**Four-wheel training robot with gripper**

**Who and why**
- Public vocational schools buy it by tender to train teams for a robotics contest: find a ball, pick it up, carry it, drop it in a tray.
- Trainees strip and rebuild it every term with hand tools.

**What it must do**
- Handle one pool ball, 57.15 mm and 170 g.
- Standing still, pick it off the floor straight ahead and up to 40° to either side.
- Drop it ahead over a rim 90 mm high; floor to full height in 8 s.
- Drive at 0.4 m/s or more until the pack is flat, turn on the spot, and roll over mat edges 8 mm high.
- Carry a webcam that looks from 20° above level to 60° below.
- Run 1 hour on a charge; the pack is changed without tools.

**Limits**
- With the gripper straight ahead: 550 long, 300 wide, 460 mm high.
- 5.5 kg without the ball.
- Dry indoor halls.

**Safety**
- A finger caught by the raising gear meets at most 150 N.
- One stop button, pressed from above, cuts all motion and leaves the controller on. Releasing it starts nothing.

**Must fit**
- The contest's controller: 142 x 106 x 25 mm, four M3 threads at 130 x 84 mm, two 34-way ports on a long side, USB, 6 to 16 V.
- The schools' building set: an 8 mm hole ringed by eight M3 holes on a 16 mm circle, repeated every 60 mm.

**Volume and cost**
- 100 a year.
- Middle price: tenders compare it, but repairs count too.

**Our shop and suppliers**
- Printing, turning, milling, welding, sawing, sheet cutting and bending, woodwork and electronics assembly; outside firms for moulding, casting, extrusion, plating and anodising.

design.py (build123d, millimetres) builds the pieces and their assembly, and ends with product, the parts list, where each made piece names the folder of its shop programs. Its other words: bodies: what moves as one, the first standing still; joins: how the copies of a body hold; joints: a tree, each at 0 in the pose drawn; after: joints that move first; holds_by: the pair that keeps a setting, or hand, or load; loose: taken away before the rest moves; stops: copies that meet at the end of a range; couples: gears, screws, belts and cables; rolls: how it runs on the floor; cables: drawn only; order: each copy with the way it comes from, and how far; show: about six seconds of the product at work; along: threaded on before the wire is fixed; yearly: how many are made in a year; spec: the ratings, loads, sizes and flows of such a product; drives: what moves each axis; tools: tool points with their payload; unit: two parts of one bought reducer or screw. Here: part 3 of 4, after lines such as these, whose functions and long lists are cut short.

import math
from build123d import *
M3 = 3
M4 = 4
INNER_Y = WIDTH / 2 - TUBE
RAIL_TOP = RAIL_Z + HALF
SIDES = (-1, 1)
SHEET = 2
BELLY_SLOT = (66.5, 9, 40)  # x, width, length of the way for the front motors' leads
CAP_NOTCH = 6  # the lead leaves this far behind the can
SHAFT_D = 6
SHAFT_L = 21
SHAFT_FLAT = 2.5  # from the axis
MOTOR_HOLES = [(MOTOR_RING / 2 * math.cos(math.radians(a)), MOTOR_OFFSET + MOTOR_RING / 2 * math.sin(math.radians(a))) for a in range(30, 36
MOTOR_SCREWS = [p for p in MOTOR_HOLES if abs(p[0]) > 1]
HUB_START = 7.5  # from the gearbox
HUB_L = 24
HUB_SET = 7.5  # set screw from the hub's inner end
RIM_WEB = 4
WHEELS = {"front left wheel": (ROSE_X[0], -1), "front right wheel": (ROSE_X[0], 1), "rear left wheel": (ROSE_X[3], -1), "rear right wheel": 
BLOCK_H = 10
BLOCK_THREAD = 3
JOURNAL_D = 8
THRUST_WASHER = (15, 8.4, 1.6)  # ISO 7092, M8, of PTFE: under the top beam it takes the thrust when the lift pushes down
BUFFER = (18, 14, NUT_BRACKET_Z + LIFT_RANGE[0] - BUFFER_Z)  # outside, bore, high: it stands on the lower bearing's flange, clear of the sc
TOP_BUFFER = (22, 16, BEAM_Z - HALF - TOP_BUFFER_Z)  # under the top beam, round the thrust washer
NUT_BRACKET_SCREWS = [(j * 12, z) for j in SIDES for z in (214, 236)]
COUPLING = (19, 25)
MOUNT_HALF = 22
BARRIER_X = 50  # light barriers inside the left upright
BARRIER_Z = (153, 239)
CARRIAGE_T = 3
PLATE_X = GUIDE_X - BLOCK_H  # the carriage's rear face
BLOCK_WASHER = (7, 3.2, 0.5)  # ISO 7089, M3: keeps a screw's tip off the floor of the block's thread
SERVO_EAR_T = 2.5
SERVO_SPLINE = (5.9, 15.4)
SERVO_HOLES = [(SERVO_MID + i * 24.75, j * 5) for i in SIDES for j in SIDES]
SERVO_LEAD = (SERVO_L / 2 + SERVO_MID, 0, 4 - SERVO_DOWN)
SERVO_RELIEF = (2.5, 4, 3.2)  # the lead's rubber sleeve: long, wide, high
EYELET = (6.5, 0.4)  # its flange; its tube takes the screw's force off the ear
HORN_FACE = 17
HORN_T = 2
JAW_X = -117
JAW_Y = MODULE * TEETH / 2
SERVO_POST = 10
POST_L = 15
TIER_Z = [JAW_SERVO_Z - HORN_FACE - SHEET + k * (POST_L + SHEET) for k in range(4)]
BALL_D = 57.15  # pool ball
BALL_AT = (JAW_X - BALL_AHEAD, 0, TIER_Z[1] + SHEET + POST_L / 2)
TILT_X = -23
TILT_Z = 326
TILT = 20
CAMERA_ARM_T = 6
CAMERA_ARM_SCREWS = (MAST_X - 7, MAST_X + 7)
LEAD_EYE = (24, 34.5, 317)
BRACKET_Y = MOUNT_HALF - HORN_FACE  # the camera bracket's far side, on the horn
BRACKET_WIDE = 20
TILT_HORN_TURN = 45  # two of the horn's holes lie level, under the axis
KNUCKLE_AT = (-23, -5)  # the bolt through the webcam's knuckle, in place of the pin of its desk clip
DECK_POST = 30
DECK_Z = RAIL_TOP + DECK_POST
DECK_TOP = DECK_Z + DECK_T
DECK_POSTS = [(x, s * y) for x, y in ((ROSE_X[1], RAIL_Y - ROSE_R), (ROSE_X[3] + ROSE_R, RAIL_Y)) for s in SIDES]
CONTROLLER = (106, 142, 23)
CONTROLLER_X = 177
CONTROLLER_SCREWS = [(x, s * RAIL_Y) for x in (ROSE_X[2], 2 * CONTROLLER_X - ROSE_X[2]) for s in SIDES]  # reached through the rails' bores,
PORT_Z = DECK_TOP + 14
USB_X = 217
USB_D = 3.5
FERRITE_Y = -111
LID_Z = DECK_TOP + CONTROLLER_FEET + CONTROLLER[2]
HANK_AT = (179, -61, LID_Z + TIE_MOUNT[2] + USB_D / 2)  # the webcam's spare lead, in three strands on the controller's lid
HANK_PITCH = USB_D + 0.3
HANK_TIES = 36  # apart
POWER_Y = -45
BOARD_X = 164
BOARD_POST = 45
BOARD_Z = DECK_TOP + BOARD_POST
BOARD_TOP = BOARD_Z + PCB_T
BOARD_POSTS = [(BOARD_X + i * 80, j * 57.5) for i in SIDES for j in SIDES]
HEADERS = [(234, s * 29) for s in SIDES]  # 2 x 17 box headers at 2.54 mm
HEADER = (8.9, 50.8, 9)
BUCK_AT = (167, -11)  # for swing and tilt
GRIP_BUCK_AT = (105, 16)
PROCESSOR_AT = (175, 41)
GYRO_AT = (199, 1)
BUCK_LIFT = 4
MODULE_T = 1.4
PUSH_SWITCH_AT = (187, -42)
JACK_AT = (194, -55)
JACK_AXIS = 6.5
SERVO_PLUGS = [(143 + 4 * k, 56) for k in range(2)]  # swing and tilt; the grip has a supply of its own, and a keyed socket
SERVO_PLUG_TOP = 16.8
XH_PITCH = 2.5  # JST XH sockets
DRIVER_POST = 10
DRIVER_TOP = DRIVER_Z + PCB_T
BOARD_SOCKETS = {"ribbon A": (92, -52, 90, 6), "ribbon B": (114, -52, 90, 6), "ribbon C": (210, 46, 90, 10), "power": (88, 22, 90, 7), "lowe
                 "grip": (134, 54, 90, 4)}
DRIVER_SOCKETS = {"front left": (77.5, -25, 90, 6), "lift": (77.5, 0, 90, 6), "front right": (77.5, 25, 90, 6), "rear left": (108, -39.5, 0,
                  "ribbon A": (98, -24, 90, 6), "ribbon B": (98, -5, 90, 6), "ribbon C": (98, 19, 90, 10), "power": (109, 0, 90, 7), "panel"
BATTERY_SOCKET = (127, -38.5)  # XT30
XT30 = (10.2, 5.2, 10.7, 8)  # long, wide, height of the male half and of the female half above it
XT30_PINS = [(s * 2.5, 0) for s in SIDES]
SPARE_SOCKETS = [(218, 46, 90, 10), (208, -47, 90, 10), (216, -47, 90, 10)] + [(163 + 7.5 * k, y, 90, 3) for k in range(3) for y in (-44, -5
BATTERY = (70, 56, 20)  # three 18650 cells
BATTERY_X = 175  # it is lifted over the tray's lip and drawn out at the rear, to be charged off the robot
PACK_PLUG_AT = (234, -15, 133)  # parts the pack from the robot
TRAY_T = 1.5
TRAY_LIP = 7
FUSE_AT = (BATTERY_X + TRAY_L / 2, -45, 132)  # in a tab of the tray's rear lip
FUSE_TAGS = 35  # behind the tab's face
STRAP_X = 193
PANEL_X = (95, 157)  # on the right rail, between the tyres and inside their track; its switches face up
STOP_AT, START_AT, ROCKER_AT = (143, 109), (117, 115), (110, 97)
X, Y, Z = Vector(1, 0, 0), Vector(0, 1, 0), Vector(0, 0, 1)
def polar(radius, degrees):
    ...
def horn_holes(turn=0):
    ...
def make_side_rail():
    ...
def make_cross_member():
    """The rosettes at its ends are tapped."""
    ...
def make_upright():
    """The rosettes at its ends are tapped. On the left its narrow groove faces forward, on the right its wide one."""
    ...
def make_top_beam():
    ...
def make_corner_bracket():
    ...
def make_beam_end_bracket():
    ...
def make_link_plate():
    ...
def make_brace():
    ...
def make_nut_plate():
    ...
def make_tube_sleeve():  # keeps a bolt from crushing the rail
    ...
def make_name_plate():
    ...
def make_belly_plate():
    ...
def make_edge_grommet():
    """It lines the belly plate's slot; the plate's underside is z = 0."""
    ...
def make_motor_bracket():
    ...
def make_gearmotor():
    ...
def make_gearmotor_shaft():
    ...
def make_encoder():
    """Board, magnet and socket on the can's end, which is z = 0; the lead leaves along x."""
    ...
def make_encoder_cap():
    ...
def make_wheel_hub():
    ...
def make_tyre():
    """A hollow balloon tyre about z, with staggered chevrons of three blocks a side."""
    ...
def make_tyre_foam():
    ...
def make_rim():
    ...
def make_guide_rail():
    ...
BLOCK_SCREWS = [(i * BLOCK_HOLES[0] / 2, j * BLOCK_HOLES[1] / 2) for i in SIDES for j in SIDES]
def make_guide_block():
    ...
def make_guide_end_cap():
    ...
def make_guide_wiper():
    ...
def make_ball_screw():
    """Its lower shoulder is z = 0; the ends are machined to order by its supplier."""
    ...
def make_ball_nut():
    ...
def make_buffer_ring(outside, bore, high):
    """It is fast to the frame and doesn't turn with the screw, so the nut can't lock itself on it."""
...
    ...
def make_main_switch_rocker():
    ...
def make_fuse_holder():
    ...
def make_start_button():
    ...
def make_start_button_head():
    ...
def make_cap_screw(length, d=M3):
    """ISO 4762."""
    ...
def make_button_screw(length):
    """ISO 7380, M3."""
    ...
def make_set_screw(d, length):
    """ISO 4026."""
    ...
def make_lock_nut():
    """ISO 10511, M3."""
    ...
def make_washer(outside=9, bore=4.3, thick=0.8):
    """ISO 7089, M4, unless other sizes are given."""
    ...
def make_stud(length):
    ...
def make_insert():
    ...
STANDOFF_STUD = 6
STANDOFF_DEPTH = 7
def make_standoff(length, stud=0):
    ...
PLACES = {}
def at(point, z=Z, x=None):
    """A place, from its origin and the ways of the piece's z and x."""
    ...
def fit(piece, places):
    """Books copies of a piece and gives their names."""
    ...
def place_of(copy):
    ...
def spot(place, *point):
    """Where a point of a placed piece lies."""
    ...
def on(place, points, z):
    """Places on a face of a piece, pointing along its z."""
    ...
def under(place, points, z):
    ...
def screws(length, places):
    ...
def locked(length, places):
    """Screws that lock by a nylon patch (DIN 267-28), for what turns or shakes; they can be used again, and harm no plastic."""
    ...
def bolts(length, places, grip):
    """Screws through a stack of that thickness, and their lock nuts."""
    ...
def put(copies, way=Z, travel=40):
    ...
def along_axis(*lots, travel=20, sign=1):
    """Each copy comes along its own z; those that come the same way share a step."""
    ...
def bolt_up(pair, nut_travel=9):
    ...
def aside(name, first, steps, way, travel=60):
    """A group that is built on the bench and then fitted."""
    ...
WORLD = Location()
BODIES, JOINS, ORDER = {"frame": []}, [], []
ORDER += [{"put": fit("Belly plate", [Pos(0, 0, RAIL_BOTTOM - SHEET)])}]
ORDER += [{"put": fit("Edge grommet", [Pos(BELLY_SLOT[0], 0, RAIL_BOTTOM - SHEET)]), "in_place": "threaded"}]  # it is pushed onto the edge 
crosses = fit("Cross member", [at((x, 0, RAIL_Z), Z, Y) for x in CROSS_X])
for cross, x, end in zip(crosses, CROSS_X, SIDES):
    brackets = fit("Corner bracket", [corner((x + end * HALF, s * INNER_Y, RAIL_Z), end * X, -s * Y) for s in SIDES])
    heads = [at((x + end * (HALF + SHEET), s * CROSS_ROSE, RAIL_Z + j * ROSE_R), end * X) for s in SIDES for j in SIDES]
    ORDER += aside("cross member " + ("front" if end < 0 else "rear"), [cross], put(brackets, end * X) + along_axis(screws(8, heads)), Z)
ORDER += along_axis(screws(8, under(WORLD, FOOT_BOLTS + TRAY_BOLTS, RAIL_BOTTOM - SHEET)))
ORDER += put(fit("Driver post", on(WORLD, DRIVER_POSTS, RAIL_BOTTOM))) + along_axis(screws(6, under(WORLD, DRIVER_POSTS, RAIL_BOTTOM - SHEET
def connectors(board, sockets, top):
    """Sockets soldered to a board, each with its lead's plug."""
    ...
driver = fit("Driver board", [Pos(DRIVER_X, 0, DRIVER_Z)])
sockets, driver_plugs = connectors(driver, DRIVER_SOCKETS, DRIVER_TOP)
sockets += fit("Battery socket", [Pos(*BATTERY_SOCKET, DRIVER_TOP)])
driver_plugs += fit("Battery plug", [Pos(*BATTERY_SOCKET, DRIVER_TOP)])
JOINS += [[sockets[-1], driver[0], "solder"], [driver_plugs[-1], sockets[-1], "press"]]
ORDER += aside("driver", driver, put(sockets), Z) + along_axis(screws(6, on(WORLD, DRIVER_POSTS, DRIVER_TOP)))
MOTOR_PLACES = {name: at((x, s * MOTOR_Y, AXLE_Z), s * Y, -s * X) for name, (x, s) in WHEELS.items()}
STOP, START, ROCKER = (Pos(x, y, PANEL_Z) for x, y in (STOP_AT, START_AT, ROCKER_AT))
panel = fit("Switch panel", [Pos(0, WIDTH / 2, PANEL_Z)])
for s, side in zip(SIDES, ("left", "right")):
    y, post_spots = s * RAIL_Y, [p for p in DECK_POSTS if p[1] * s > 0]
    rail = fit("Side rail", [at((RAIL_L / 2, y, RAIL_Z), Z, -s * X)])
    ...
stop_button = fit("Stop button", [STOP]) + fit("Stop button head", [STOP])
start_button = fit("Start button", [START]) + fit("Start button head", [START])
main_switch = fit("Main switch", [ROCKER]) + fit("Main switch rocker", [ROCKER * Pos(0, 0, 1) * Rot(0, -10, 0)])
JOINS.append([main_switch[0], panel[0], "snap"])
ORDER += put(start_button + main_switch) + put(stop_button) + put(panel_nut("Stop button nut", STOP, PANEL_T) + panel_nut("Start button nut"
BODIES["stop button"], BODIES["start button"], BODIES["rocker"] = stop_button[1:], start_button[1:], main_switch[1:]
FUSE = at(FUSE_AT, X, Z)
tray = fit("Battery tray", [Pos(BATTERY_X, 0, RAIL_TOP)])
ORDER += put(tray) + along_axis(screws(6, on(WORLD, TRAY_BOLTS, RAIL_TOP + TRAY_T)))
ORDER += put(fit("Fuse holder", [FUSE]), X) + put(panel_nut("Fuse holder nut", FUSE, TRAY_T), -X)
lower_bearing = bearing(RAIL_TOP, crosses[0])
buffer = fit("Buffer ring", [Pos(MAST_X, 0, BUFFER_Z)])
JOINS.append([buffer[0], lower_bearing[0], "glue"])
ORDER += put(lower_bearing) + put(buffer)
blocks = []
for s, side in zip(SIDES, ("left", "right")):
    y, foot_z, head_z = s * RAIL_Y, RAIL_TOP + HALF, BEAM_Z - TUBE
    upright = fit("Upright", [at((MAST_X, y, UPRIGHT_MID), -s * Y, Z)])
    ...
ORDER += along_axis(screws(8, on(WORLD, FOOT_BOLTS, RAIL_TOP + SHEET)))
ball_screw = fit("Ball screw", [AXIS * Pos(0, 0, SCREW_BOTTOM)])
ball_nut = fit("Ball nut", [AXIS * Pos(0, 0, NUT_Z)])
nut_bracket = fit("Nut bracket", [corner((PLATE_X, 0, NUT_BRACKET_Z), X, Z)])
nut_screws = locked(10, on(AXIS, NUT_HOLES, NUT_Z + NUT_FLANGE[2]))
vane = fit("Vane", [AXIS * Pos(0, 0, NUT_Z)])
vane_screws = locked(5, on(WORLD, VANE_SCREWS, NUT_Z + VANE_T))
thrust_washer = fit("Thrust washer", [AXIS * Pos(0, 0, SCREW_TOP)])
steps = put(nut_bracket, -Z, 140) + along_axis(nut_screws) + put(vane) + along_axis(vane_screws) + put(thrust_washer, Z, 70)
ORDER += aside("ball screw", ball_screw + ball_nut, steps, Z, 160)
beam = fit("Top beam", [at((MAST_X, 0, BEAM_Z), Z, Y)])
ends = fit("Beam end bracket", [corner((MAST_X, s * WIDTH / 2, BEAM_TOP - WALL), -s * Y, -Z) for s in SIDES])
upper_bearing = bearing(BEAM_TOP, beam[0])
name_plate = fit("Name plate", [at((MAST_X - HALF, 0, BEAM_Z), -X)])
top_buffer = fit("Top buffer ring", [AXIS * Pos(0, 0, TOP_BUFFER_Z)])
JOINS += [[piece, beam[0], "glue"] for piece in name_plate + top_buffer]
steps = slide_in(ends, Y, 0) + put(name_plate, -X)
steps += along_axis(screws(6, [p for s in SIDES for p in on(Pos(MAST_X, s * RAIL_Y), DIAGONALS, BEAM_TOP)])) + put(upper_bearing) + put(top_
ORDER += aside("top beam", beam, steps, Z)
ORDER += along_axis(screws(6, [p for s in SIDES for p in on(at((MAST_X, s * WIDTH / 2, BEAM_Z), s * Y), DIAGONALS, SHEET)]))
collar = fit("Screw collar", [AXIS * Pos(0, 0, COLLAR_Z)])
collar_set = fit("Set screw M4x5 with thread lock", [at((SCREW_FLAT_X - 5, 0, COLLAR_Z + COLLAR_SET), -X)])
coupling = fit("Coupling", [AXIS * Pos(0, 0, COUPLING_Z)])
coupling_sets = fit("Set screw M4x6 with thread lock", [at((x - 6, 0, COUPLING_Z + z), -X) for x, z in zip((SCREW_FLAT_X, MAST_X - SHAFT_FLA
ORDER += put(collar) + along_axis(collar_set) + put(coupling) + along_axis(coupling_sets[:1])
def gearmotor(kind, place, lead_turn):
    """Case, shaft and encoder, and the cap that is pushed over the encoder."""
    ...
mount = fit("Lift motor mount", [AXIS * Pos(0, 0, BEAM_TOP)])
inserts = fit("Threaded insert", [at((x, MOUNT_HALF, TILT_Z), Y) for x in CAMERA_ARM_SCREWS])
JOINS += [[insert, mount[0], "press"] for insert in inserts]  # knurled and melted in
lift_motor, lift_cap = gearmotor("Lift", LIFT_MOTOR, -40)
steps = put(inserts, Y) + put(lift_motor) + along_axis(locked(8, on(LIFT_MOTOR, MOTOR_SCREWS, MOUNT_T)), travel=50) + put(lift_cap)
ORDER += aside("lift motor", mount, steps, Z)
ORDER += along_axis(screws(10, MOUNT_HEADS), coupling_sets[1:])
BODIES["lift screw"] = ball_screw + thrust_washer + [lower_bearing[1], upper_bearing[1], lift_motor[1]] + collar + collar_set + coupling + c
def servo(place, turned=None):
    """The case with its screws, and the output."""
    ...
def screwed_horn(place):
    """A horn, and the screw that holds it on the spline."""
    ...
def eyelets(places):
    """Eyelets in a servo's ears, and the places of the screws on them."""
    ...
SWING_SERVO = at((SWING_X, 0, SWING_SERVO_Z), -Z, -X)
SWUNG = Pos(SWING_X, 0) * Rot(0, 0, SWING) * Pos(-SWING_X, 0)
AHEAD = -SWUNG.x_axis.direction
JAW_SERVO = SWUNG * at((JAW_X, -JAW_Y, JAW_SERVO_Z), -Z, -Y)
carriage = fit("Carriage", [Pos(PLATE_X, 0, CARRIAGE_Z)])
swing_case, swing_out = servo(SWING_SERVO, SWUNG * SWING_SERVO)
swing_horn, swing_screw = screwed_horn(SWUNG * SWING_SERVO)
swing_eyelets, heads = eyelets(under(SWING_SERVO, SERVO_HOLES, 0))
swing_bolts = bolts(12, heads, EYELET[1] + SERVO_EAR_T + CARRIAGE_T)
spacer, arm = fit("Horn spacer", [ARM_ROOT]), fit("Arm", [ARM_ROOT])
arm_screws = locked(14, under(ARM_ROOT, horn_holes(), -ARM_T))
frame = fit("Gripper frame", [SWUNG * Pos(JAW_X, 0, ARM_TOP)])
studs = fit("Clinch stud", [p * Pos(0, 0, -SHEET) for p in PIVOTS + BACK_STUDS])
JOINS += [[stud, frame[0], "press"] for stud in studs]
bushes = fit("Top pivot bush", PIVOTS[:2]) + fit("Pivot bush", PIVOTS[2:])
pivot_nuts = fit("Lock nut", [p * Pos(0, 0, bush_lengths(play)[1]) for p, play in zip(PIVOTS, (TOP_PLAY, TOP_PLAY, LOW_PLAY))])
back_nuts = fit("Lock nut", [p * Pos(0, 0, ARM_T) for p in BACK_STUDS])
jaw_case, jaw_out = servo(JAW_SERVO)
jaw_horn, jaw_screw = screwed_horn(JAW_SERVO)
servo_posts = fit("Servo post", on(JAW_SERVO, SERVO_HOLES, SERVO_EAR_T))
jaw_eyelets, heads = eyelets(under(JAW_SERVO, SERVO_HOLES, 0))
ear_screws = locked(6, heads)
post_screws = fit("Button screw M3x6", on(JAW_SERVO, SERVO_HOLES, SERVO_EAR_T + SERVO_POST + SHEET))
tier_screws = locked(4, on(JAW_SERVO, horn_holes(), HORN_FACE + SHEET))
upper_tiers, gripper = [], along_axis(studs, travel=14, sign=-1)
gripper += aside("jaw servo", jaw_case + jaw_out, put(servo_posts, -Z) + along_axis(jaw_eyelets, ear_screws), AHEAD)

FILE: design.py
gripper += along_axis(jaw_horn, jaw_screw, post_screws, bushes)  # the horn centres the servo before its posts are screwed down
for s, side, kind in zip(SIDES, ("left", "right"), ("drive", "idler")):
    tiers = [SWUNG * at((JAW_X, s * JAW_Y, z + (SHEET if s > 0 else 0)), -s * Z) for z in TIER_Z]
    spots = [(JAW_X + x, s * (JAW_Y - y)) for x, y in POSTS]
    low, low_posts = fit(f"Jaw {kind} tier", tiers[:1]), fit("Jaw post", on(SWUNG, spots, TIER_Z[0] + SHEET))
    low_screws = locked(6, under(SWUNG, spots, TIER_Z[0]))
    gripper += aside(side + " lowest tier", low, put(low_posts) + along_axis(low_screws), -Z, 30) + along_axis(tier_screws if s < 0 else pivot_nuts[2:])
    jaw = low + low_posts + low_screws
    for tier, z in zip(tiers[1:3], TIER_Z[1:3]):
        middle, posts = fit("Jaw middle tier", [tier]), fit("Jaw stud post", on(SWUNG, spots, z + SHEET))
        (gripper if z < BALL_AT[2] else upper_tiers).extend(put(middle) + put(posts))
        jaw += middle + posts
    top, top_screws = fit("Jaw top tier", tiers[3:]), locked(6, on(SWUNG, spots, TIER_Z[3] + SHEET))
    upper_tiers += put(top) + along_axis(top_screws)
    BODIES[side + " jaw"] = jaw + top + top_screws
BODIES["left jaw"] += jaw_out + jaw_horn + jaw_screw + tier_screws
ball = fit("Ball", [SWUNG * Pos(BALL_AT)])
gripper += put(ball, Z, 80) + upper_tiers + along_axis(pivot_nuts[:2])
steps = put(swing_case + swing_out) + along_axis(swing_eyelets) + bolt_up(swing_bolts)
steps += along_axis(swing_horn, swing_screw) + put(spacer, -Z) + put(arm, -Z) + along_axis(arm_screws)  # the servo is centred before its horn goes on
steps += aside("gripper", frame, gripper, AHEAD) + along_axis(back_nuts, travel=10)
seats = [at((PLATE_X - CARRIAGE_T, y, z), -X) for y, z in CARRIAGE_BLOCKS]
block_washers, carriage_screws = fit("Block washer", seats), locked(6, [p * Pos(0, 0, BLOCK_WASHER[2]) for p in seats])
bracket_screws = locked(8, [at((PLATE_X - CARRIAGE_T, y, z), -X) for y, z in NUT_BRACKET_SCREWS])
# The carriage is run up and down the left guide while the right guide's screws are tightened; the ball nut is fixed to it last.
ORDER += aside("carriage", carriage, steps, -X) + along_axis(block_washers, carriage_screws, guide_screws, bracket_screws)
BODIES["carriage"] = carriage + blocks + ball_nut + nut_bracket + nut_screws + vane + vane_screws + block_washers + carriage_screws + bracket_screws + swing_case + swing_eyelets + swing_bolts[0] + swing_bolts[1]
BODIES["arm"] = arm + swing_out + swing_horn + swing_screw + spacer + arm_screws + frame + studs + bushes + pivot_nuts + back_nuts
BODIES["arm"] += jaw_case + jaw_eyelets + servo_posts + ear_screws + post_screws
BODIES["ball"] = ball

# ---- Camera
TILT_SERVO = at((TILT_X, MOUNT_HALF, TILT_Z), -Y, -X)
TILTED = Pos(TILT_X, 0, TILT_Z) * Rot(0, -TILT, 0)
TILT_HORN = TILTED * at((0, MOUNT_HALF, 0), -Y, -X) * Rot(0, 0, TILT_HORN_TURN)
camera_arm = fit("Camera arm", [TILT_SERVO])
tilt_case, tilt_out = servo(TILT_SERVO, TILT_HORN)
tilt_horn, tilt_screw = screwed_horn(TILT_HORN)
tilt_eyelets, heads = eyelets(on(TILT_SERVO, SERVO_HOLES, SERVO_EAR_T))
steps = put(tilt_case + tilt_out, -Y) + along_axis(tilt_eyelets) + bolt_up(bolts(16, heads, EYELET[1] + SERVO_EAR_T + CAMERA_ARM_T)) + along_axis(tilt_horn, tilt_screw)
ORDER += aside("camera arm", camera_arm, steps, Y) + along_axis(screws(10, [at((x, MOUNT_HALF + CAMERA_ARM_T, TILT_Z), Y) for x in CAMERA_ARM_SCREWS]))
camera_bracket = fit("Camera bracket", [TILTED])
webcam = fit("Webcam", [TILTED]) + fit("Webcam window", [TILTED])
knuckle_bolt = bolts(25, [TILTED * at((KNUCKLE_AT[0], BRACKET_Y - BRACKET_WIDE, KNUCKLE_AT[1]), -Y)], BRACKET_WIDE)
JOINS.append([camera_bracket[0], webcam[0], "clamp"])  # the bolt draws the fork shut on the knuckle
seats = on(TILT_HORN, horn_holes()[:2], HORN_FACE + BRACKET_WIDE)
horn_washers, horn_screws = fit("Block washer", seats), locked(25, [p * Pos(0, 0, BLOCK_WASHER[2]) for p in seats])
ORDER += aside("camera", camera_bracket, put(webcam, -TILTED.x_axis.direction) + bolt_up(knuckle_bolt), -Y) + along_axis(horn_washers, horn_screws, travel=30)
BODIES["camera"] = camera_bracket + webcam + knuckle_bolt[0] + knuckle_bolt[1] + horn_washers + horn_screws + tilt_out + tilt_horn + tilt_screw

# ---- Deck and boards
ORDER += put(driver_plugs)
steps = put(fit("Board post", on(WORLD, BOARD_POSTS, DECK_TOP))) + along_axis(screws(8, under(WORLD, BOARD_POSTS, DECK_Z)))
ORDER += aside("deck", fit("Deck", [Pos(0, 0, DECK_Z)]), steps, Z) + along_axis(fit("Button screw M3x8", on(WORLD, DECK_POSTS, DECK_TOP)))
controller = fit("Controller", [Pos(CONTROLLER_X, 0, DECK_TOP)])
ORDER += put(controller, Z, 60) + along_axis(screws(8, under(WORLD, CONTROLLER_SCREWS, DECK_Z)), travel=70)
HANK_SPOTS = [(s * HANK_TIES / 2, 0) for s in SIDES]
tie_mounts = fit("Tie mount", on(Pos(*HANK_AT[:2]), HANK_SPOTS, LID_Z))
JOINS += [[base, controller[0], "glue"] for base in tie_mounts]
ORDER += put(tie_mounts)

board = fit("Interface board", [Pos(BOARD_X, 0, BOARD_Z)])
ON_BOARD = Pos(0, 0, BOARD_TOP)
sockets, board_plugs = connectors(board, BOARD_SOCKETS, BOARD_TOP)
headers = fit("Ribbon header", on(ON_BOARD, HEADERS, 0))
barrel_socket = fit("Barrel socket", on(ON_BOARD, [JACK_AT], 0))
soldered = headers + barrel_socket + fit("Processor module", on(ON_BOARD, [PROCESSOR_AT], 0)) + fit("Gyro module", on(ON_BOARD, [GYRO_AT], 0))
soldered += fit("Step down module", on(ON_BOARD, [BUCK_AT, GRIP_BUCK_AT], 0)) + fit("Push switch", on(ON_BOARD, [PUSH_SWITCH_AT], 0)) + fit("Servo header", on(ON_BOARD, SERVO_PLUGS, 0))
for x, y, turn, ways in SPARE_SOCKETS:
    soldered += fit(f"Socket {ways} way", [Pos(x, y, BOARD_TOP) * Rot(0, 0, turn)])
JOINS += [[part, board[0], "solder"] for part in soldered]
riders = []
for module in on(ON_BOARD, [BUCK_AT, GRIP_BUCK_AT], BUCK_LIFT + MODULE_T):
    riders += fit("Module capacitor", on(module, [(0, j * 17) for j in SIDES], 0)) + fit("Module trimmer", on(module, [(-7, 6)], 0))
riders += fit("Push switch stem", on(ON_BOARD, [PUSH_SWITCH_AT], 5.5))
JOINS.append([riders[-1], "Push switch-1", "press"])  # the stem slides and latches in its switch
power_plug = fit("Barrel plug", [at((CONTROLLER_X - CONTROLLER[0] / 2, POWER_Y, PORT_Z), -X)])
ORDER += [{"put": power_plug, "path": [[-11, 0, 0], [0, 0, 60]]}]
ORDER += aside("interface board", board, put(sockets + soldered + riders), Z) + along_axis(fit("Button screw M3x6", on(WORLD, BOARD_POSTS, BOARD_TOP)))

SIDE_PORT = -CONTROLLER[1] / 2
ribbon_plugs = fit("Ribbon plug", on(ON_BOARD, HEADERS, HEADER[2]) + [at((CONTROLLER_X + CONTROLLER[0] / 2, y, PORT_Z), X, Z) for _, y in HEADERS])
ribbons = fit("Ribbon cable", on(ON_BOARD, HEADERS, HEADER[2]))
barrel_plugs = fit("Barrel plug", [at((JACK_AT[0], JACK_AT[1] - 7.25, BOARD_TOP + JACK_AXIS), -Y)]) + power_plug
usb_plug = fit("USB plug", [at((USB_X, SIDE_PORT, PORT_Z), -Y)])
JOINS += [[a, b, "press"] for a, b in zip(ribbon_plugs + barrel_plugs + usb_plug, headers + 2 * controller + barrel_socket + 2 * controller)]  # held by their contacts
JOINS += [[a, b, "crimp"] for a, b in zip(ribbon_plugs, 2 * ribbons)]
for name in FLAT_RUNS:
    ribbons += fit("Flat lead " + name[-1], [WORLD])
    JOINS += [[plugs[list(known).index(name)], ribbons[-1], "crimp"] for plugs, known in ((board_plugs, BOARD_SOCKETS), (driver_plugs, DRIVER_SOCKETS))]
servo_plugs = fit("Servo plug", on(ON_BOARD, SERVO_PLUGS, 0))
JOINS += [[plug, plug.replace("plug", "header"), "press"] for plug in servo_plugs]  # their contacts grip the pins
ORDER += [{"put": fit("Cable tie", [Pos(LEAD_EYE) * Pos(3, 0)]), "in_place": "tied"}]
ORDER += along_axis(board_plugs + servo_plugs, ribbon_plugs, barrel_plugs[:1] + usb_plug) + [{"put": ribbons, "in_place": "threaded"}]  # they come with their plugs crimped on
ORDER += put(fit("Ferrite", [at((USB_X, FERRITE_Y, PORT_Z), Y)]) + fit("Cable tag", [Pos(HANK_AT) * Pos(0, -HANK_PITCH)]), -Y)  # both come on the webcam's lead
hank_ties = fit("Hank tie", on(Pos(HANK_AT), HANK_SPOTS, 0))
JOINS += [[tie, base, "tie"] for tie, base in zip(hank_ties, tie_mounts)]
ORDER += [{"put": hank_ties, "in_place": "tied"}]

# ---- Wheels
wheel_motors, tyres, caps = {}, {}, []
for name, place in MOTOR_PLACES.items():
    x, s = WHEELS[name]
    wheel_motors[name], cap = gearmotor("Wheel", place, 0 if (s > 0) == ("front" in name) else 180)
    caps += [{"put": cap, "path": [list(-s * 12 * Y), [0, 0, -50]]}]
    ORDER += [{"put": wheel_motors[name], "path": [list(-s * (SHAFT_L + 1) * Y), [0, 0, -50]]}] + along_axis(locked(5, on(place, MOTOR_SCREWS, SHEET)))
ORDER += caps
FRONT_LEAD = {s: [Vector(-14, s * 3, 46), Vector(32, s * 3, 66)] for s in SIDES}  # its straight run between the two encoder caps
ORDER += put(fit("Lead sleeve", [at((a + b) / 2, (b - a).normalized()) for a, b in FRONT_LEAD.values()]), -Z)  # they come on the leads
for name, place in MOTOR_PLACES.items():
    seat = place * Pos(0, 0, HUB_START + HUB_L)
    hub = fit("Wheel hub", [place * Pos(0, 0, HUB_START)])
    hub_set = fit("Set screw M4x4 with thread lock", [place * at((0, -SHAFT_FLAT - 4, HUB_START + HUB_SET), -Y)])
    tyres[name] = fit("Tyre", [seat])
    wheel = fit("Rim", [seat]) + tyres[name] + fit("Tyre foam", [seat])
    washer, screw = fit("Washer", [seat * Pos(0, 0, RIM_WEB)]), fit("Screw M4x12 with nylon patch", [seat * Pos(0, 0, RIM_WEB + 0.8)])
    ORDER += along_axis(hub, hub_set, wheel, washer, screw, travel=50)
    BODIES[name] = wheel + hub + hub_set + washer + screw + wheel_motors[name][1:2]

# ---- Battery: it goes in last, and is changed without a tool
battery = fit("Battery", [Pos(BATTERY_X, 0, RAIL_TOP + TRAY_T)])
strap = fit("Battery strap", [Pos(STRAP_X, 0, RAIL_TOP)])
JOINS += [[strap[0], held[0], "tie"] for held in (battery, tray)]  # closed by its hooks and loops
PACK_PLUG = at(PACK_PLUG_AT, Y, Z)
pack_plug = fit("Pack plug", [PACK_PLUG]) + fit("Pack lead socket", [PACK_PLUG])
JOINS.append([*pack_plug, "press"])
ORDER += [{"put": battery, "path": [[0, 0, TRAY_LIP - 1], [120, 0, 0]]}, {"put": strap, "in_place": "tied"}] + put(pack_plug[1:], X) + put(pack_plug[:1], -Y, 12)


# ======== Leads

def lead(d, colours, corners, across=None, moving=("frame", 0), cut=14):
    """Wires gathered into a bundle, or side by side along `across` (one way for each straight); the first straights may move with a body."""
    wires, count, run = [[] for _ in colours], len(colours), rounded(corners, cut)
    last = run[0][2]
    side = last.cross(X + Y + Z)
    for k, point, way in run:
        side = across[k] if across else side - (last + way) * side.dot(way) / (1 + last.dot(way))
        side, last = (side - way * side.dot(way)).normalized(), way
        for n, wire in enumerate(wires):
            u, v = (d * (n - (count - 1) / 2), 0) if across or count == 1 else polar(d / 2 / math.sin(math.pi / count), n * 360 / count)
            wire.append([moving[0] if k < moving[1] else "frame", [round(q, 2) for q in point + side * u + way.cross(side) * v], [round(q, 3) for q in way]])
    return [{"d": d, "finish": colour + " plastic", "through": wire} for colour, wire in zip(colours, wires)]


def from_encoder(copy, run):
    return [spot(place_of(copy), x, 0, -CAP_NOTCH) for x in (13.5, 13.5 + run)]


def from_servo(place, run):
    return [spot(place, SERVO_LEAD[0] + x, *SERVO_LEAD[1:]) for x in (SERVO_RELIEF[0], run)]


SERVO_ENDS = [to_board("grip")[1]] + [(x, y, BOARD_TOP + SERVO_PLUG_TOP) for x, y in SERVO_PLUGS]


def through_eye(k):
    """From the camera arm's eye, over the beam, to the plug of grip, swing or tilt."""
    y, end = LEAD_EYE[1] + 2.7 * (k - 1), SERVO_ENDS[k]
    return [(10, y, LEAD_EYE[2]), (64, y, LEAD_EYE[2]), (105, y, 287), (end[0] - 10, y + 11, 265), (*end[:2], 240), end]


def to_battery_plug(z, shift):
    return [(BATTERY_SOCKET[0] + shift, BATTERY_SOCKET[1], level) for level in (z, DRIVER_TOP + sum(XT30[2:]))]


def pack_pin(pole, along):
    return spot(PACK_PLUG, *XT30_PINS[pole > 0], along)


def tag(place, x, y, depth, run=8):
    """The two first corners of a wire that leaves a switch's or the fuse holder's tag."""
    return [spot(place, x, y, -depth), spot(place, x, y, -depth - run)]


def to_panel_plug(k):
    """Round the front of the switch panel and over the rail, to one way of its plug."""
    x, shift = PANEL_X[0] - 4 - 1.6 * k, XH_PITCH * (k - 1.5)
    return [(x, ROCKER_AT[1], 96 - 1.6 * k), (x, ROCKER_AT[1] - 4, 122), (x, 58 - 1.6 * k, 122), (DRIVER_SOCKETS["panel"][0] + shift, 58 - 1.6 * k, 125)] + to_driver("panel", 16, shift)


MOTOR_WIRES = ("red", "black", "yellow", "#202020", "blue", "white")
SERVO_WIRES = ("#e8641e", "#c8321a", "#4a2a1c")
BATTERY_END, BATTERY_SIDE = BATTERY_X + BATTERY[0] / 2, -BATTERY[1] / 2 - 4
MAIN_WIRE = 2.6  # 16 AWG silicone
PACK_PLUG_L = sum(XT30[2:])
CABLES = []
for (name, (x, s)), unit in zip(WHEELS.items(), wheel_motors.values()):
    if "front" in name:  # a loop in front, below the shelf's lowest place, then under the belly plate and up through its slot
        way = from_encoder(unit[2], 11) + [(-24 if s < 0 else -17, s * 13, 49), *FRONT_LEAD[s], (BELLY_SLOT[0], s * 10, 72), (BELLY_SLOT[0], s * 12, 121)]
    else:  # up behind the rear cross member, and forward beside the battery
        way = from_encoder(unit[2], 15) + [(222, s * 30, 90), (198, s * 33.5, 98), (198, s * 33.5, 123), (122, s * 33.5, 123)]
    CABLES += lead(1.2, MOTOR_WIRES, way + to_driver(name.removesuffix(" wheel"), 13))
CABLES += lead(1.2, MOTOR_WIRES, from_encoder(lift_motor[2], 13) + [(29, 33, 376), (25, 39, 354), (34, 45, 334), (72, 45, 318), (72, 38, 168), (76, 34, 129)] + to_driver("lift", 20))
CABLES += lead(1.6, ("orange", "red", "red", "black", "black", "black", "yellow"), to_board("power")[::-1] + [(72, 22, 220.6), (72, 22, 176), (106, 2, 172), (107, 2, 138)] + to_driver("power"), 7 * [Y])
BARRIER_LEAD = (BARRIER_X + 6.8, 3 - INNER_Y)
CABLES += lead(2, ["black"], [(*BARRIER_LEAD, BARRIER_Z[0]), (72, BARRIER_LEAD[1], BARRIER_Z[0]), (72, -14, 196), (72, -14, 220.6)] + to_board("lower barrier"))
CABLES += lead(2, ["black"], [(*BARRIER_LEAD, BARRIER_Z[1]), (76, BARRIER_LEAD[1], BARRIER_Z[1])] + to_board("upper barrier", 22))
# The two hanging loops have 30 to spare with the lift at its lowest. The grip's turns rearward at its sleeve, behind the open jaw.
CABLES += lead(1.2, SERVO_WIRES, from_servo(JAW_SERVO, 10) + [(-98, -40, 135), (-106, -44, 162), (-111, -45, 203), (-120, -30, 239), (-114, 0, 256), (-100, 32, 260), (-78, 58, 260), (-56, 69, 269), (-35, 60, 290), (-4, 45, 308)] + through_eye(0), moving=("arm", 3), cut=20)
CABLES += lead(1.2, SERVO_WIRES, from_servo(SWING_SERVO, 11) + [(-72, -5, 211), (-84, -2, 246), (-84, 27, 257), (-71, 63, 257), (-52, 76, 264), (-33, 66, 286), (-4, 48, 306)] + through_eye(1), moving=("carriage", 1), cut=20)
CABLES += lead(1.2, SERVO_WIRES, from_servo(TILT_SERVO, 13) + [(-44, 55, 311), (-3, 53, 310)] + through_eye(2))
# The webcam's lead passes both ties three times: rearward, back from a bight under the board, and rearward again from one that stands in front.
# Neither of its free ends is long enough to reach a tyre.
INNER, MIDDLE, OUTER = ((HANK_AT[1] + k * HANK_PITCH, HANK_AT[2]) for k in (1, 0, -1))
USB_RUN = [(-8, -40, 306), (6, -62, 305), (17, -84, 296), (43, -94, 264), (74, -90, 226), (104, -83, 202), (138, *MIDDLE),
           (238, *MIDDLE), (238, -28, HANK_AT[2]), (212, -28, HANK_AT[2]), (212, *INNER),
           (114, *INNER), (122, -79, 218), (158, -76, 220), (138, *OUTER),
           (213, *OUTER), (204, -91, 173), (207, -134, 189), (USB_X, -134, PORT_Z), (USB_X, SIDE_PORT - USB_GRIP, PORT_Z)]
CABLES += lead(USB_D, ["black"], [spot(TILTED, WEBCAM_LEAD[0] + x, *WEBCAM_LEAD[1:]) for x in (0, 18)] + USB_RUN, moving=("camera", 1), cut=20)
CABLES += lead(2.6, ["black"], [spot(place_of(barrel_plugs[0]), 0, 0, BARREL_GRIP + z) for z in (0, 14)] + [(182, -104, 178), (178, -76, LID_Z + 1.4), (174, -36, LID_Z + 1.4), (140, -40, 188), (84, POWER_Y, 188)] + [spot(place_of(barrel_plugs[1]), 0, 0, BARREL_GRIP + z) for z in (14, 0)])
for colour, pole in (("red", 1), ("black", -1)):  # the pack's own leads, in a loop behind it
    x, y, z = pack_pin(pole, PACK_PLUG_L + 26)
    CABLES += lead(MAIN_WIRE, [colour], [(BATTERY_END, -12, z - 2), (BATTERY_END + 9, -12, z - 2), (BATTERY_END + 7, y, z), (x, y, z), pack_pin(pole, PACK_PLUG_L)])
for colour, pole in (("red", 1), ("black", -1)):  # the harness runs forward beside the pack, red to the fuse and black to the driver board
    x, _, z = pack_pin(pole, 0)
    onward = [(FUSE_AT[0] - FUSE_TAGS - 12, BATTERY_SIDE, z)] + tag(FUSE, 3, 0, FUSE_TAGS, 12)[::-1] if pole > 0 else [(BATTERY_SOCKET[0] + 5, BATTERY_SIDE, z)] + to_battery_plug(z, -2.5)
    CABLES += lead(MAIN_WIRE, [colour], [pack_pin(pole, 0), (x, BATTERY_SIDE, z)] + onward)
CABLES += lead(MAIN_WIRE, ["red"], tag(FUSE, -3, 0, FUSE_TAGS, 28) + to_battery_plug(FUSE_AT[2] - 3, 2.5))
# Main switch, stop button and start button lie in a row; the panel's lead taps each end and two points between.
ROCKER_TAGS, STOP_TAGS, START_TAGS = [tag(ROCKER, x, 0, 20) for x in (0, 7)], [tag(STOP, 0, s * 4, 34) for s in SIDES], [tag(START, s * 2.5, 0, 23) for s in SIDES[::-1]]
for k, (colour, start) in enumerate(zip(("red", "orange", "blue", "yellow"), ROCKER_TAGS + START_TAGS)):
    CABLES += lead(1.4, [colour], start + to_panel_plug(k))
CABLES += lead(1.4, ["orange"], ROCKER_TAGS[1] + [(STOP_AT[0] - 14, ROCKER_AT[1] + 4, STOP_TAGS[0][1][2])] + STOP_TAGS[0][::-1])
CABLES += lead(1.4, ["blue"], START_TAGS[0] + [(STOP_AT[0] - 14, START_AT[1], STOP_TAGS[1][1][2])] + STOP_TAGS[1][::-1])


def copies(piece, shape):
    return [place * shape for place in PLACES[piece]]


if __name__ == "__main__":
    assembly = Compound(children=[
        *copies("Side rail", make_side_rail()),  # Side rail
        *copies("Cross member", make_cross_member()),  # Cross member
        *copies("Upright", make_upright()),  # Upright
        *copies("Top beam", make_top_beam()),  # Top beam
        *copies("Corner bracket", make_corner_bracket()),  # Corner bracket
        *copies("Beam end bracket", make_beam_end_bracket()),  # Beam end bracket
        *copies("Link plate", make_link_plate()),  # Link plate
        *copies("Brace", make_brace()),  # Brace
        *copies("Nut plate", make_nut_plate()),  # Nut plate
        *copies("Tube sleeve", make_tube_sleeve()),  # Tube sleeve
        *copies("Name plate", make_name_plate()),  # Name plate
        *copies("Belly plate", make_belly_plate()),  # Belly plate
        *copies("Driver board", make_driver_board()),  # Driver board
        *copies("Edge grommet", make_edge_grommet()),  # Edge grommet
        *copies("Motor bracket", make_motor_bracket()),  # Motor bracket
        *copies("Wheel motor", make_gearmotor()),  # Wheel motor
        *copies("Wheel motor shaft", make_gearmotor_shaft()),  # Wheel motor shaft
        *copies("Wheel encoder", make_encoder()),  # Wheel encoder
        *copies("Encoder cap", make_encoder_cap()),  # Encoder cap
        *copies("Wheel hub", make_wheel_hub()),  # Wheel hub
        *copies("Rim", make_rim()),  # Rim
        *copies("Tyre", make_tyre()),  # Tyre
        *copies("Tyre foam", make_tyre_foam()),  # Tyre foam
        *copies("Guide rail", make_guide_rail()),  # Guide rail
        *copies("Guide block", make_guide_block()),  # Guide block
        *copies("Guide end cap", make_guide_end_cap()),  # Guide end cap
        *copies("Guide wiper", make_guide_wiper()),  # Guide wiper
        *copies("Ball screw", make_ball_screw()),  # Ball screw
        *copies("Ball nut", make_ball_nut()),  # Ball nut
        *copies("Buffer ring", make_buffer_ring(*BUFFER)),  # Buffer ring
        *copies("Top buffer ring", make_buffer_ring(*TOP_BUFFER)),  # Top buffer ring
        *copies("Thrust washer", make_washer(*THRUST_WASHER)),  # Thrust washer
        *copies("Bearing outer ring", make_bearing_outer()),  # Bearing outer ring
        *copies("Bearing inner ring", make_bearing_inner()),  # Bearing inner ring
        *copies("Screw collar", make_screw_collar()),  # Screw collar
        *copies("Coupling", make_coupling()),  # Coupling
        *copies("Lift motor mount", make_lift_motor_mount()),  # Lift motor mount
        *copies("Lift motor", make_gearmotor()),  # Lift motor
        *copies("Lift motor shaft", make_gearmotor_shaft()),  # Lift motor shaft
        *copies("Lift encoder", make_encoder()),  # Lift encoder
        *copies("Nut bracket", make_nut_bracket()),  # Nut bracket
        *copies("Vane", make_vane()),  # Vane
        *copies("Light barrier", make_light_barrier()),  # Light barrier
        *copies("Carriage", make_carriage()),  # Carriage
        *copies("Servo", make_servo()),  # Servo
        *copies("Servo case screw", make_servo_case_screw()),  # Servo case screw
        *copies("Servo eyelet", make_servo_eyelet()),  # Servo eyelet
        *copies("Servo output", make_servo_output()),  # Servo output
        *copies("Servo horn", make_servo_horn()),  # Servo horn
        *copies("Horn spacer", make_horn_spacer()),  # Horn spacer
        *copies("Arm", make_arm()),  # Arm
        *copies("Gripper frame", make_gripper_frame()),  # Gripper frame
        *copies("Pivot bush", make_pivot_bush()),  # Pivot bush
        *copies("Top pivot bush", make_top_pivot_bush()),  # Top pivot bush
        *copies("Jaw drive tier", make_jaw_drive_tier()),  # Jaw drive tier
        *copies("Jaw idler tier", make_jaw_idler_tier()),  # Jaw idler tier
        *copies("Jaw middle tier", make_jaw_middle_tier()),  # Jaw middle tier
        *copies("Jaw top tier", make_jaw_top_tier()),  # Jaw top tier
        *copies("Ball", make_ball()),  # Ball
        *copies("Camera arm", make_camera_arm()),  # Camera arm
        *copies("Camera bracket", make_camera_bracket()),  # Camera bracket
        *copies("Webcam", make_webcam()),  # Webcam
        *copies("Webcam window", make_webcam_window()),  # Webcam window
        *copies("Battery tray", make_battery_tray()),  # Battery tray
        *copies("Battery", make_battery()),  # Battery
        *copies("Battery strap", make_battery_strap()),  # Battery strap
        *copies("Deck", make_deck()),  # Deck
        *copies("Switch panel", make_switch_panel()),  # Switch panel
        *copies("Stop button", make_stop_button()),  # Stop button
        *copies("Stop button head", make_stop_button_head()),  # Stop button head
        *copies("Stop button nut", make_panel_nut(16, 19, 3)),  # Stop button nut
        *copies("Start button", make_start_button()),  # Start button
        *copies("Start button head", make_start_button_head()),  # Start button head
        *copies("Start button nut", make_panel_nut(12, 14, 3)),  # Start button nut
        *copies("Main switch", make_main_switch()),  # Main switch
        *copies("Main switch rocker", make_main_switch_rocker()),  # Main switch rocker
        *copies("Fuse holder", make_fuse_holder()),  # Fuse holder
        *copies("Fuse holder nut", make_panel_nut(12, 14, 3)),  # Fuse holder nut
        *copies("Controller", make_controller()),  # Controller
        *copies("Interface board", make_interface_board()),  # Interface board
        *copies("Ribbon header", make_ribbon_header()),  # Ribbon header
        *copies("Ribbon plug", make_ribbon_plug()),  # Ribbon plug
        *copies("Ribbon cable", make_ribbon()),  # Ribbon cable
        *copies("Flat lead A", make_flat_lead("ribbon A")),  # Flat lead A
        *copies("Flat lead B", make_flat_lead("ribbon B")),  # Flat lead B
        *copies("Flat lead C", make_flat_lead("ribbon C")),  # Flat lead C
        *copies("Step down module", make_step_down_module()),  # Step down module
        *copies("Module capacitor", make_module_capacitor()),  # Module capacitor
        *copies("Module trimmer", make_module_trimmer()),  # Module trimmer
        *copies("Processor module", make_processor_module()),  # Processor module
        *copies("Gyro module", make_gyro_module()),  # Gyro module
        *copies("Push switch", make_push_switch()),  # Push switch
        *copies("Push switch stem", make_push_switch_stem()),  # Push switch stem
        *copies("Barrel socket", make_barrel_socket()),  # Barrel socket
        *copies("Barrel plug", make_barrel_plug()),  # Barrel plug
        *copies("USB plug", make_usb_plug()),  # USB plug
        *copies("Battery socket", make_xt30_male()),  # Battery socket
        *copies("Battery plug", make_xt30_female()),  # Battery plug
        *copies("Ferrite", make_ferrite()),  # Ferrite
        *copies("Pack lead socket", make_xt30_female()),  # Pack lead socket
        *copies("Pack plug", make_xt30_male()),  # Pack plug
        *copies("Cable tag", make_cable_tag()),  # Cable tag
        *copies("Cable tie", make_cable_tie()),  # Cable tie
        *copies("Hank tie", make_hank_tie()),  # Hank tie
        *copies("Tie mount", make_tie_mount()),  # Tie mount
        *copies("Lead sleeve", make_lead_sleeve()),  # Lead sleeve
        *copies("Servo header", make_servo_header()),  # Servo header
        *copies("Servo plug", make_servo_plug()),  # Servo plug
        *copies("Socket 3 way", make_socket(3)),  # Socket 3 way
        *copies("Socket 4 way", make_socket(4)),  # Socket 4 way
        *copies("Socket 6 way", make_socket(6)),  # Socket 6 way
        *copies("Socket 7 way", make_socket(7)),  # Socket 7 way
        *copies("Socket 10 way", make_socket(10)),  # Socket 10 way
        *copies("Plug 3 way", make_plug(3)),  # Plug 3 way
        *copies("Plug 4 way", make_plug(4)),  # Plug 4 way
        *copies("Plug 6 way", make_plug(6)),  # Plug 6 way
        *copies("Plug 7 way", make_plug(7)),  # Plug 7 way
        *copies("Plug 10 way", make_plug(10)),  # Plug 10 way
        *copies("Deck post", make_standoff(DECK_POST)),  # Deck post
        *copies("Board post", make_standoff(BOARD_POST)),  # Board post
        *copies("Driver post", make_standoff(DRIVER_POST)),  # Driver post
        *copies("Servo post", make_standoff(SERVO_POST)),  # Servo post
        *copies("Jaw post", make_standoff(POST_L)),  # Jaw post
        *copies("Jaw stud post", make_standoff(POST_L, STANDOFF_STUD)),  # Jaw stud post
        *copies("Screw M3x6", make_cap_screw(6)),  # Screw M3x6
        *copies("Screw M3x8", make_cap_screw(8)),  # Screw M3x8
        *copies("Screw M3x10", make_cap_screw(10)),  # Screw M3x10
        *copies("Screw M3x12", make_cap_screw(12)),  # Screw M3x12
        *copies("Screw M3x16", make_cap_screw(16)),  # Screw M3x16
        *copies("Screw M3x25", make_cap_screw(25)),  # Screw M3x25
        *copies("Screw M3x40", make_cap_screw(40)),  # Screw M3x40
        *copies("Screw M3x4 with nylon patch", make_cap_screw(4)),  # Screw M3x4 with nylon patch
        *copies("Screw M3x5 with nylon patch", make_cap_screw(5)),  # Screw M3x5 with nylon patch
        *copies("Screw M3x6 with nylon patch", make_cap_screw(6)),  # Screw M3x6 with nylon patch
        *copies("Screw M3x8 with nylon patch", make_cap_screw(8)),  # Screw M3x8 with nylon patch
        *copies("Screw M3x10 with nylon patch", make_cap_screw(10)),  # Screw M3x10 with nylon patch
        *copies("Screw M3x14 with nylon patch", make_cap_screw(14)),  # Screw M3x14 with nylon patch
        *copies("Screw M3x25 with nylon patch", make_cap_screw(25)),  # Screw M3x25 with nylon patch
        *copies("Black screw M3x8", make_cap_screw(8)),  # Black screw M3x8
        *copies("Screw M4x12 with nylon patch", make_cap_screw(12, M4)),  # Screw M4x12 with nylon patch
        *copies("Button screw M3x6", make_button_screw(6)),  # Button screw M3x6
        *copies("Button screw M3x8", make_button_screw(8)),  # Button screw M3x8
        *copies("Set screw M4x4 with thread lock", make_set_screw(M4, 4)),  # Set screw M4x4 with thread lock
        *copies("Set screw M4x5 with thread lock", make_set_screw(M4, 5)),  # Set screw M4x5 with thread lock
        *copies("Set screw M4x6 with thread lock", make_set_screw(M4, 6)),  # Set screw M4x6 with thread lock
        *copies("Lock nut", make_lock_nut()),  # Lock nut
        *copies("Washer", make_washer()),  # Washer
        *copies("Block washer", make_washer(*BLOCK_WASHER)),  # Block washer
        *copies("Clinch stud", make_stud(12)),  # Clinch stud
        *copies("Threaded insert", make_insert()),  # Threaded insert
    ])


def made(piece, material, finish):
    return {piece: {"folder": piece.lower().replace(" ", "_"), "material": material, "finish": finish}}


def bought(name, finish, material, grams, *threads, **more):
    return {"bought": name, "finish": finish, "material": material, "grams": grams, **({"threads": [t for lot in threads for t in lot]} if threads else {}), **more}


def tapped(points, top, bottom, d=M3, pitch=0.5, male=False):
    return [{"male": male, "d": d, "pitch": pitch, "from": [x, y, top], "to": [x, y, bottom]} for x, y in points]


def standoff(length, grams, stud=0):
    depth = min(length if stud else length / 2, STANDOFF_DEPTH)
    name = f"brass hexagon spacer M3 x {length}, " + (f"with a stud of {stud}" if stud else "tapped at both ends")
    foot = tapped(CENTRE, 0, -stud, male=True) if stud else tapped(CENTRE, 0, depth)
    return bought(name, "brass", "brass", grams, tapped(CENTRE, length, length - depth), foot)


CENTRE = [(0, 0)]
EXTRUSION, ALU_SHEET, STEEL_SHEET = "aluminium 6063-T6", "aluminium 5052-H32", "mild steel S235"
BLACK, WHITE = "black plastic", "white plastic"

WHEEL_MOTOR = "DC gear motor 37 mm, 12 V, 90:1, 110 rpm, 0.5 N m, 2.3 A at stall, with Hall encoder"
LIFT_MOTOR_NAME = "DC gear motor 37 mm, 12 V, 10:1, 600 rpm, 0.06 N m, 2 A at stall, with Hall encoder"
WHEEL = "model truck wheel 106 x 53 for a 12 mm hexagon, rubber tyre and foam on a nylon rim"
GUIDE = "profile rail and carriage miniature 9, standard, 145 long, 1.86 kN"
BALL_SCREW = "ball screw 12 x 4 with flange nut, 205 long, ends machined"
BEARING = "flanged ball bearing F688ZZ, 8 x 16 x 5"
SERVO = "servo of standard size, 40 x 20, 6 V, metal gears, two ball bearings, 1 N m, 2.5 A at stall, 25-tooth spline"
WEBCAM_NAME = "USB webcam 1280 x 720 with hinge knuckle, 5 V 0.3 A"
STEP_DOWN = "step-down module 43 x 21, XL4005 or XL4015, 6 V 5 A"
PUSH_SWITCH = "latching push switch 8.5 x 8.5 for the board, 2-pole, 30 V 0.1 A"
STOP_BUTTON = "emergency stop switch for a 16 mm hole, mushroom head, latching, 1 NC 3 A"
START_BUTTON = "panel push button 12 mm, momentary, flush, 2 A"
MAIN_SWITCH = "snap-in rocker switch KCD1, 1-pole, 10 A"

PIECES = {}
for piece in ("Side rail", "Cross member", "Upright", "Top beam", "Corner bracket", "Beam end bracket", "Nut bracket"):
    PIECES |= made(piece, EXTRUSION, "aluminium")
for piece in ("Link plate", "Brace", "Name plate", "Belly plate", "Carriage", "Vane", "Arm", "Gripper frame", "Jaw top tier", "Jaw middle tier", "Jaw drive tier", "Jaw idler tier", "Battery tray", "Switch panel"):
    PIECES |= made(piece, ALU_SHEET, "aluminium")
for piece in ("Motor bracket", "Nut plate"):
    PIECES |= made(piece, STEEL_SHEET, "zinc steel")
for piece in ("Lift motor mount", "Camera arm", "Camera bracket"):
    PIECES |= made(piece, "PETG", BLACK)
for piece in ("Wheel hub", "Pivot bush", "Top pivot bush"):
    PIECES |= made(piece, "brass C360", "brass")
for piece in ("Interface board", "Driver board"):
    PIECES |= made(piece, "FR4", "#0f6b3c plastic")
PIECES |= made("Screw collar", "free-cutting steel 11SMnPb30", "blackened steel") | made("Horn spacer", "aluminium 6061-T6", "aluminium")
PIECES |= made("Deck", "acrylic", "#a9793f plastic")
for kind, name in (("Wheel", WHEEL_MOTOR), ("Lift", LIFT_MOTOR_NAME)):
    PIECES |= {f"{kind} motor": bought(name, "zinc steel", "steel", 180, tapped(MOTOR_HOLES, 0, -4)),
               f"{kind} motor shaft": bought(name, "steel", "steel", 6),
               f"{kind} encoder": bought(name, "#0f6b3c plastic", "FR4", 7)}
PIECES |= {f"Screw M3x{n}": {"bought": f"ISO4762 M3x{n}", "finish": "stainless steel"} for n in (6, 8, 10, 12, 16, 25, 40)}
PIECES |= {f"Screw M3x{n} with nylon patch": {"bought": f"ISO4762 M3x{n}", "finish": "stainless steel"} for n in (4, 5, 6, 8, 10, 14, 25)}
PIECES |= {f"Button screw M3x{n}": {"bought": f"ISO7380 M3x{n}", "finish": "stainless steel"} for n in (6, 8)}
PIECES |= {f"Set screw {size} with thread lock": {"bought": f"ISO4026 {size}", "finish": "blackened steel"} for size in ("M4x4", "M4x5", "M4x6")}
for ways in (3, 4, 6, 7, 10):
    PIECES |= {f"Socket {ways} way": bought(f"JST XH header B{ways}B-XH-A, 3 A", WHITE, "PA6", round(0.1 + 0.08 * ways, 2)),
               f"Plug {ways} way": bought(f"JST XH housing XHP-{ways} with contacts, 3 A", WHITE, "PA6", round(0.1 + 0.08 * ways, 2))}
for name, grams in zip(FLAT_RUNS, (3, 3, 8)):
    PIECES["Flat lead " + name[-1]] = bought(f"ribbon cable {BOARD_SOCKETS[name][3]} way, 1.27 mm, lead {name[-1]}", "#c9aed8 plastic", "PVC", grams, flexible=True)
PIECES |= {
    "Encoder cap": bought("push-on encoder cap for 37 mm gearmotors", BLACK, "ABS", 3),
    "Rim": bought(WHEEL, BLACK, "PA6", 20),
    "Tyre": bought(WHEEL, "#3d3a38 rubber", "rubber", 82),
    "Tyre foam": bought(WHEEL, "grey foam", "foam", 5),
    "Guide rail": bought(GUIDE, "steel", "steel", 55),
    "Guide block": bought(GUIDE, "steel", "steel", 15, tapped(BLOCK_SCREWS, BLOCK_H, BLOCK_H - BLOCK_THREAD)),
    "Guide end cap": bought(GUIDE, "#1d6b45 plastic", "acetal (POM)", 0.4),
    "Guide wiper": bought(GUIDE, "#b3202a plastic", "TPU", 0.1),
    "Ball screw": bought(BALL_SCREW, "steel", "steel", 150),
    "Ball nut": bought(BALL_SCREW, "steel", "steel", 75),
    "Buffer ring": bought("stop ring of polyurethane rubber, 90 Shore A, 14 x 18, cut 4.9 long", "black rubber", "rubber", 0.6),
    "Top buffer ring": bought("stop ring of polyurethane rubber, 90 Shore A, 16 x 22, cut 10 long", "black rubber", "rubber", 2.1),
    "Thrust washer": bought("PTFE washer M8, 8.4 x 15 x 1.6", WHITE, "PTFE", 0.4),
    "Edge grommet": bought("rubber grommet strip for a 2 mm panel, 90 long", "black rubber", "rubber", 0.6),
    "Cable tie": bought("nylon zip strap, 2.5 wide, drawn shut round three leads", BLACK, "PA6", 0.2),
    "Hank tie": bought("nylon zip strap, 2.5 wide, 80 N, drawn shut round three strands and a mount", BLACK, "PA6", 0.2, flexible=True),
    "Tie mount": bought("self-adhesive mount for a zip strap, 12.5 x 12.5", BLACK, "PA6", 0.3),
    "Lead sleeve": bought("heat-shrink sleeve 6.4, 20 long", BLACK, "PVC", 0.1),
    "Bearing outer ring": bought(BEARING, "steel", "steel", 3),
    "Bearing inner ring": bought(BEARING, "steel", "steel", 1.4),
    "Coupling": bought("beam coupling 19 x 25, bores 6 and 8", "aluminium", "aluminium", 15,
                       [{"male": False, "d": M4, "pitch": 0.7, "from": [-COUPLING[0] / 2, 0, z], "to": [-d / 2, 0, z]} for z, d in zip(COUPLING_SETS, (JOURNAL_D, SHAFT_D))]),
    "Light barrier": bought("slotted light barrier, 5 mm slot, 5 V 15 mA, NPN, with lead", BLACK, "PC", 3),
    "Servo": bought(SERVO, BLACK, "ABS", 53.4),
    "Servo case screw": bought(SERVO, "zinc steel", "steel", 0.1),
    "Servo eyelet": bought("brass eyelet for a servo's ear, 4.1 x 2.5, bore 3.4, nickel-plated", "nickel", "brass", 0.15),
    "Servo output": bought(SERVO, "brass", "brass", 1.2, tapped(CENTRE, SERVO_SPLINE[1], SERVO_SPLINE[1] - 6)),
    "Servo horn": bought("round servo horn 20 mm, 25 teeth, four M3 holes, aluminium", "aluminium", "aluminium", 2, tapped(horn_holes(), HORN_FACE, HORN_FACE - HORN_T)),
    "Webcam": bought(WEBCAM_NAME, BLACK, "ABS", 66),
    "Webcam window": bought(WEBCAM_NAME, "#1a1c20 plastic", "acrylic", 3),
    "Ball": bought("pool ball 57.15 mm", "#14206e plastic", "bakelite", 170, prop=True),
    "Battery": bought("lithium-ion pack 3S 18650, 11.1 V 2.6 Ah, 20 A, with protection, balancer and thermistor", "#2456a8 plastic", "PVC", 150),
    "Battery strap": bought("hook-and-loop strap 20 x 200", "black fabric", "fabric", 3, flexible=True),
    "Controller": bought("embedded robot controller with FPGA, Wi-Fi, USB host and two 34-way ports, 6 to 16 V, 5 W", "#26272a plastic", "ABS", 195,
                         tapped([(x - CONTROLLER_X, y) for x, y in CONTROLLER_SCREWS], 0, 7)),
    "Ribbon header": bought("box header 2 x 17, 2.54 mm", BLACK, "PBT-GF30", 3),
    "Ribbon plug": bought("IDC socket 2 x 17, 2.54 mm", BLACK, "PBT-GF30", 4),
    "Ribbon cable": bought("ribbon cable 34 way, 1.27 mm, 130 long", "#a9a6ab plastic", "PVC", 7, flexible=True),
    "Step down module": bought(STEP_DOWN, "#16202e plastic", "FR4", 11),
    "Module capacitor": bought(STEP_DOWN, "aluminium", "aluminium", 0.8),
    "Module trimmer": bought(STEP_DOWN, "#1f4fc4 plastic", "PBT-GF30", 0.7),
    "Processor module": bought("microcontroller module Pro Mini, ATmega328P, 3.3 V", "#15171c plastic", "FR4", 4),
    "Gyro module": bought("gyro and accelerometer module MPU-6050, 3.3 V", "#15171c plastic", "FR4", 2),
    "Push switch": bought(PUSH_SWITCH, WHITE, "PA6", 0.8),
    "Push switch stem": bought(PUSH_SWITCH, "#2f7fd6 plastic", "acetal (POM)", 0.1),
    "Barrel socket": bought("barrel socket 5.5 x 2.1 for the board, 3 A", BLACK, "PBT-GF30", 1.5),
    "Barrel plug": bought("barrel plug 5.5 x 2.1, 3 A", BLACK, "PVC", 4),
    "Battery socket": bought("XT30 connector for the board, male, 15 A", "#e0b818 plastic", "PA6", 1),
    "Battery plug": bought("XT30 connector for leads, female, 15 A", "#e0b818 plastic", "PA6", 1),
    "Pack lead socket": bought("XT30 connector for leads, female, on the pack's lead, 15 A", "#e0b818 plastic", "PA6", 1),
    "Pack plug": bought("XT30 connector for leads, male, on the robot's harness, 15 A", "#e0b818 plastic", "PA6", 1),
    "Ferrite": bought("ferrite sleeve 11 x 19, moulded on the lead", BLACK, "PVC", 5),
    "Cable tag": bought("cable flag label 28 x 64", WHITE, "PET", 0.3),
    "USB plug": bought("USB-A plug, moulded on the lead", BLACK, "PVC", 6),
    "Servo header": bought("pin header 1 x 3, 2.54 mm, 3 A", BLACK, "PA6", 0.15),
    "Servo plug": bought("three-way servo plug, 2.54 mm, 3 A", BLACK, "PA6", 0.4),
    "Stop button": bought(STOP_BUTTON, BLACK, "PA6", 9, tapped(CENTRE, 0, -10, 16, 1, True)),
    "Stop button head": bought(STOP_BUTTON, "#c8201a plastic", "PA6", 7),
    "Stop button nut": bought("panel nut M16 x 1", "zinc steel", "steel", 2.6, tapped(CENTRE, 0, 3, 16, 1)),
    "Main switch": bought(MAIN_SWITCH, BLACK, "PA6", 3.4),
    "Main switch rocker": bought(MAIN_SWITCH, "#c8201a plastic", "PA6", 0.7),
    "Fuse holder": bought("panel fuse holder 6.3 x 32, 20 A, with 15 A slow fuse", BLACK, "bakelite", 9, tapped(CENTRE, 0, -10, 12, 1, True)),
    "Fuse holder nut": bought("panel nut M12 x 1", "zinc steel", "steel", 1.3, tapped(CENTRE, 0, 3, 12, 1)),
    "Start button": bought(START_BUTTON, "stainless steel", "stainless steel 304", 5, tapped(CENTRE, 0, -12, 12, 0.75, True)),
    "Start button head": bought(START_BUTTON, "stainless steel", "stainless steel 304", 0.8),
    "Start button nut": bought("panel nut M12 x 0.75", "nickel", "brass", 1.1, tapped(CENTRE, 0, 3, 12, 0.75)),
    "Deck post": standoff(DECK_POST, 5.9),
    "Board post": standoff(BOARD_POST, 9.2),
    "Driver post": standoff(DRIVER_POST, 1.6),
    "Servo post": standoff(SERVO_POST, 1.6),
    "Jaw post": standoff(POST_L, 2.6),
    "Jaw stud post": standoff(POST_L, 3.3, STANDOFF_STUD),
    "Tube sleeve": bought("aluminium distance sleeve, 5 across, bore 3.2, 28 long, chamfered", "aluminium", "aluminium", 0.9),
    "Black screw M3x8": {"bought": "ISO4762 M3x8", "finish": "blackened steel"},
    "Screw M4x12 with nylon patch": {"bought": "ISO4762 M4x12", "finish": "blackened steel"},
    "Washer": {"bought": "ISO7089 M4", "finish": "blackened steel"},
    "Block washer": {"bought": "ISO7089 M3", "finish": "stainless steel"},
    "Lock nut": {"bought": "ISO10511 M3", "finish": "stainless steel"},
    "Clinch stud": {"bought": "STUD M3x12", "finish": "stainless steel"},
    "Threaded insert": {"bought": "INSERT M3x4"},
}

BALL_DROP = round(BALL_AT[2] - BALL_D / 2, 1)  # from the jaws to the floor
SERVO_DRIVE = {"rated": 0.35, "peak": 1, "speed": 350}

product = {
    "name": "Four-wheel training robot with lift mast, ball gripper and webcam",
    "yearly": 100,
    "pieces": PIECES,
    "bodies": BODIES,
    "joins": JOINS,
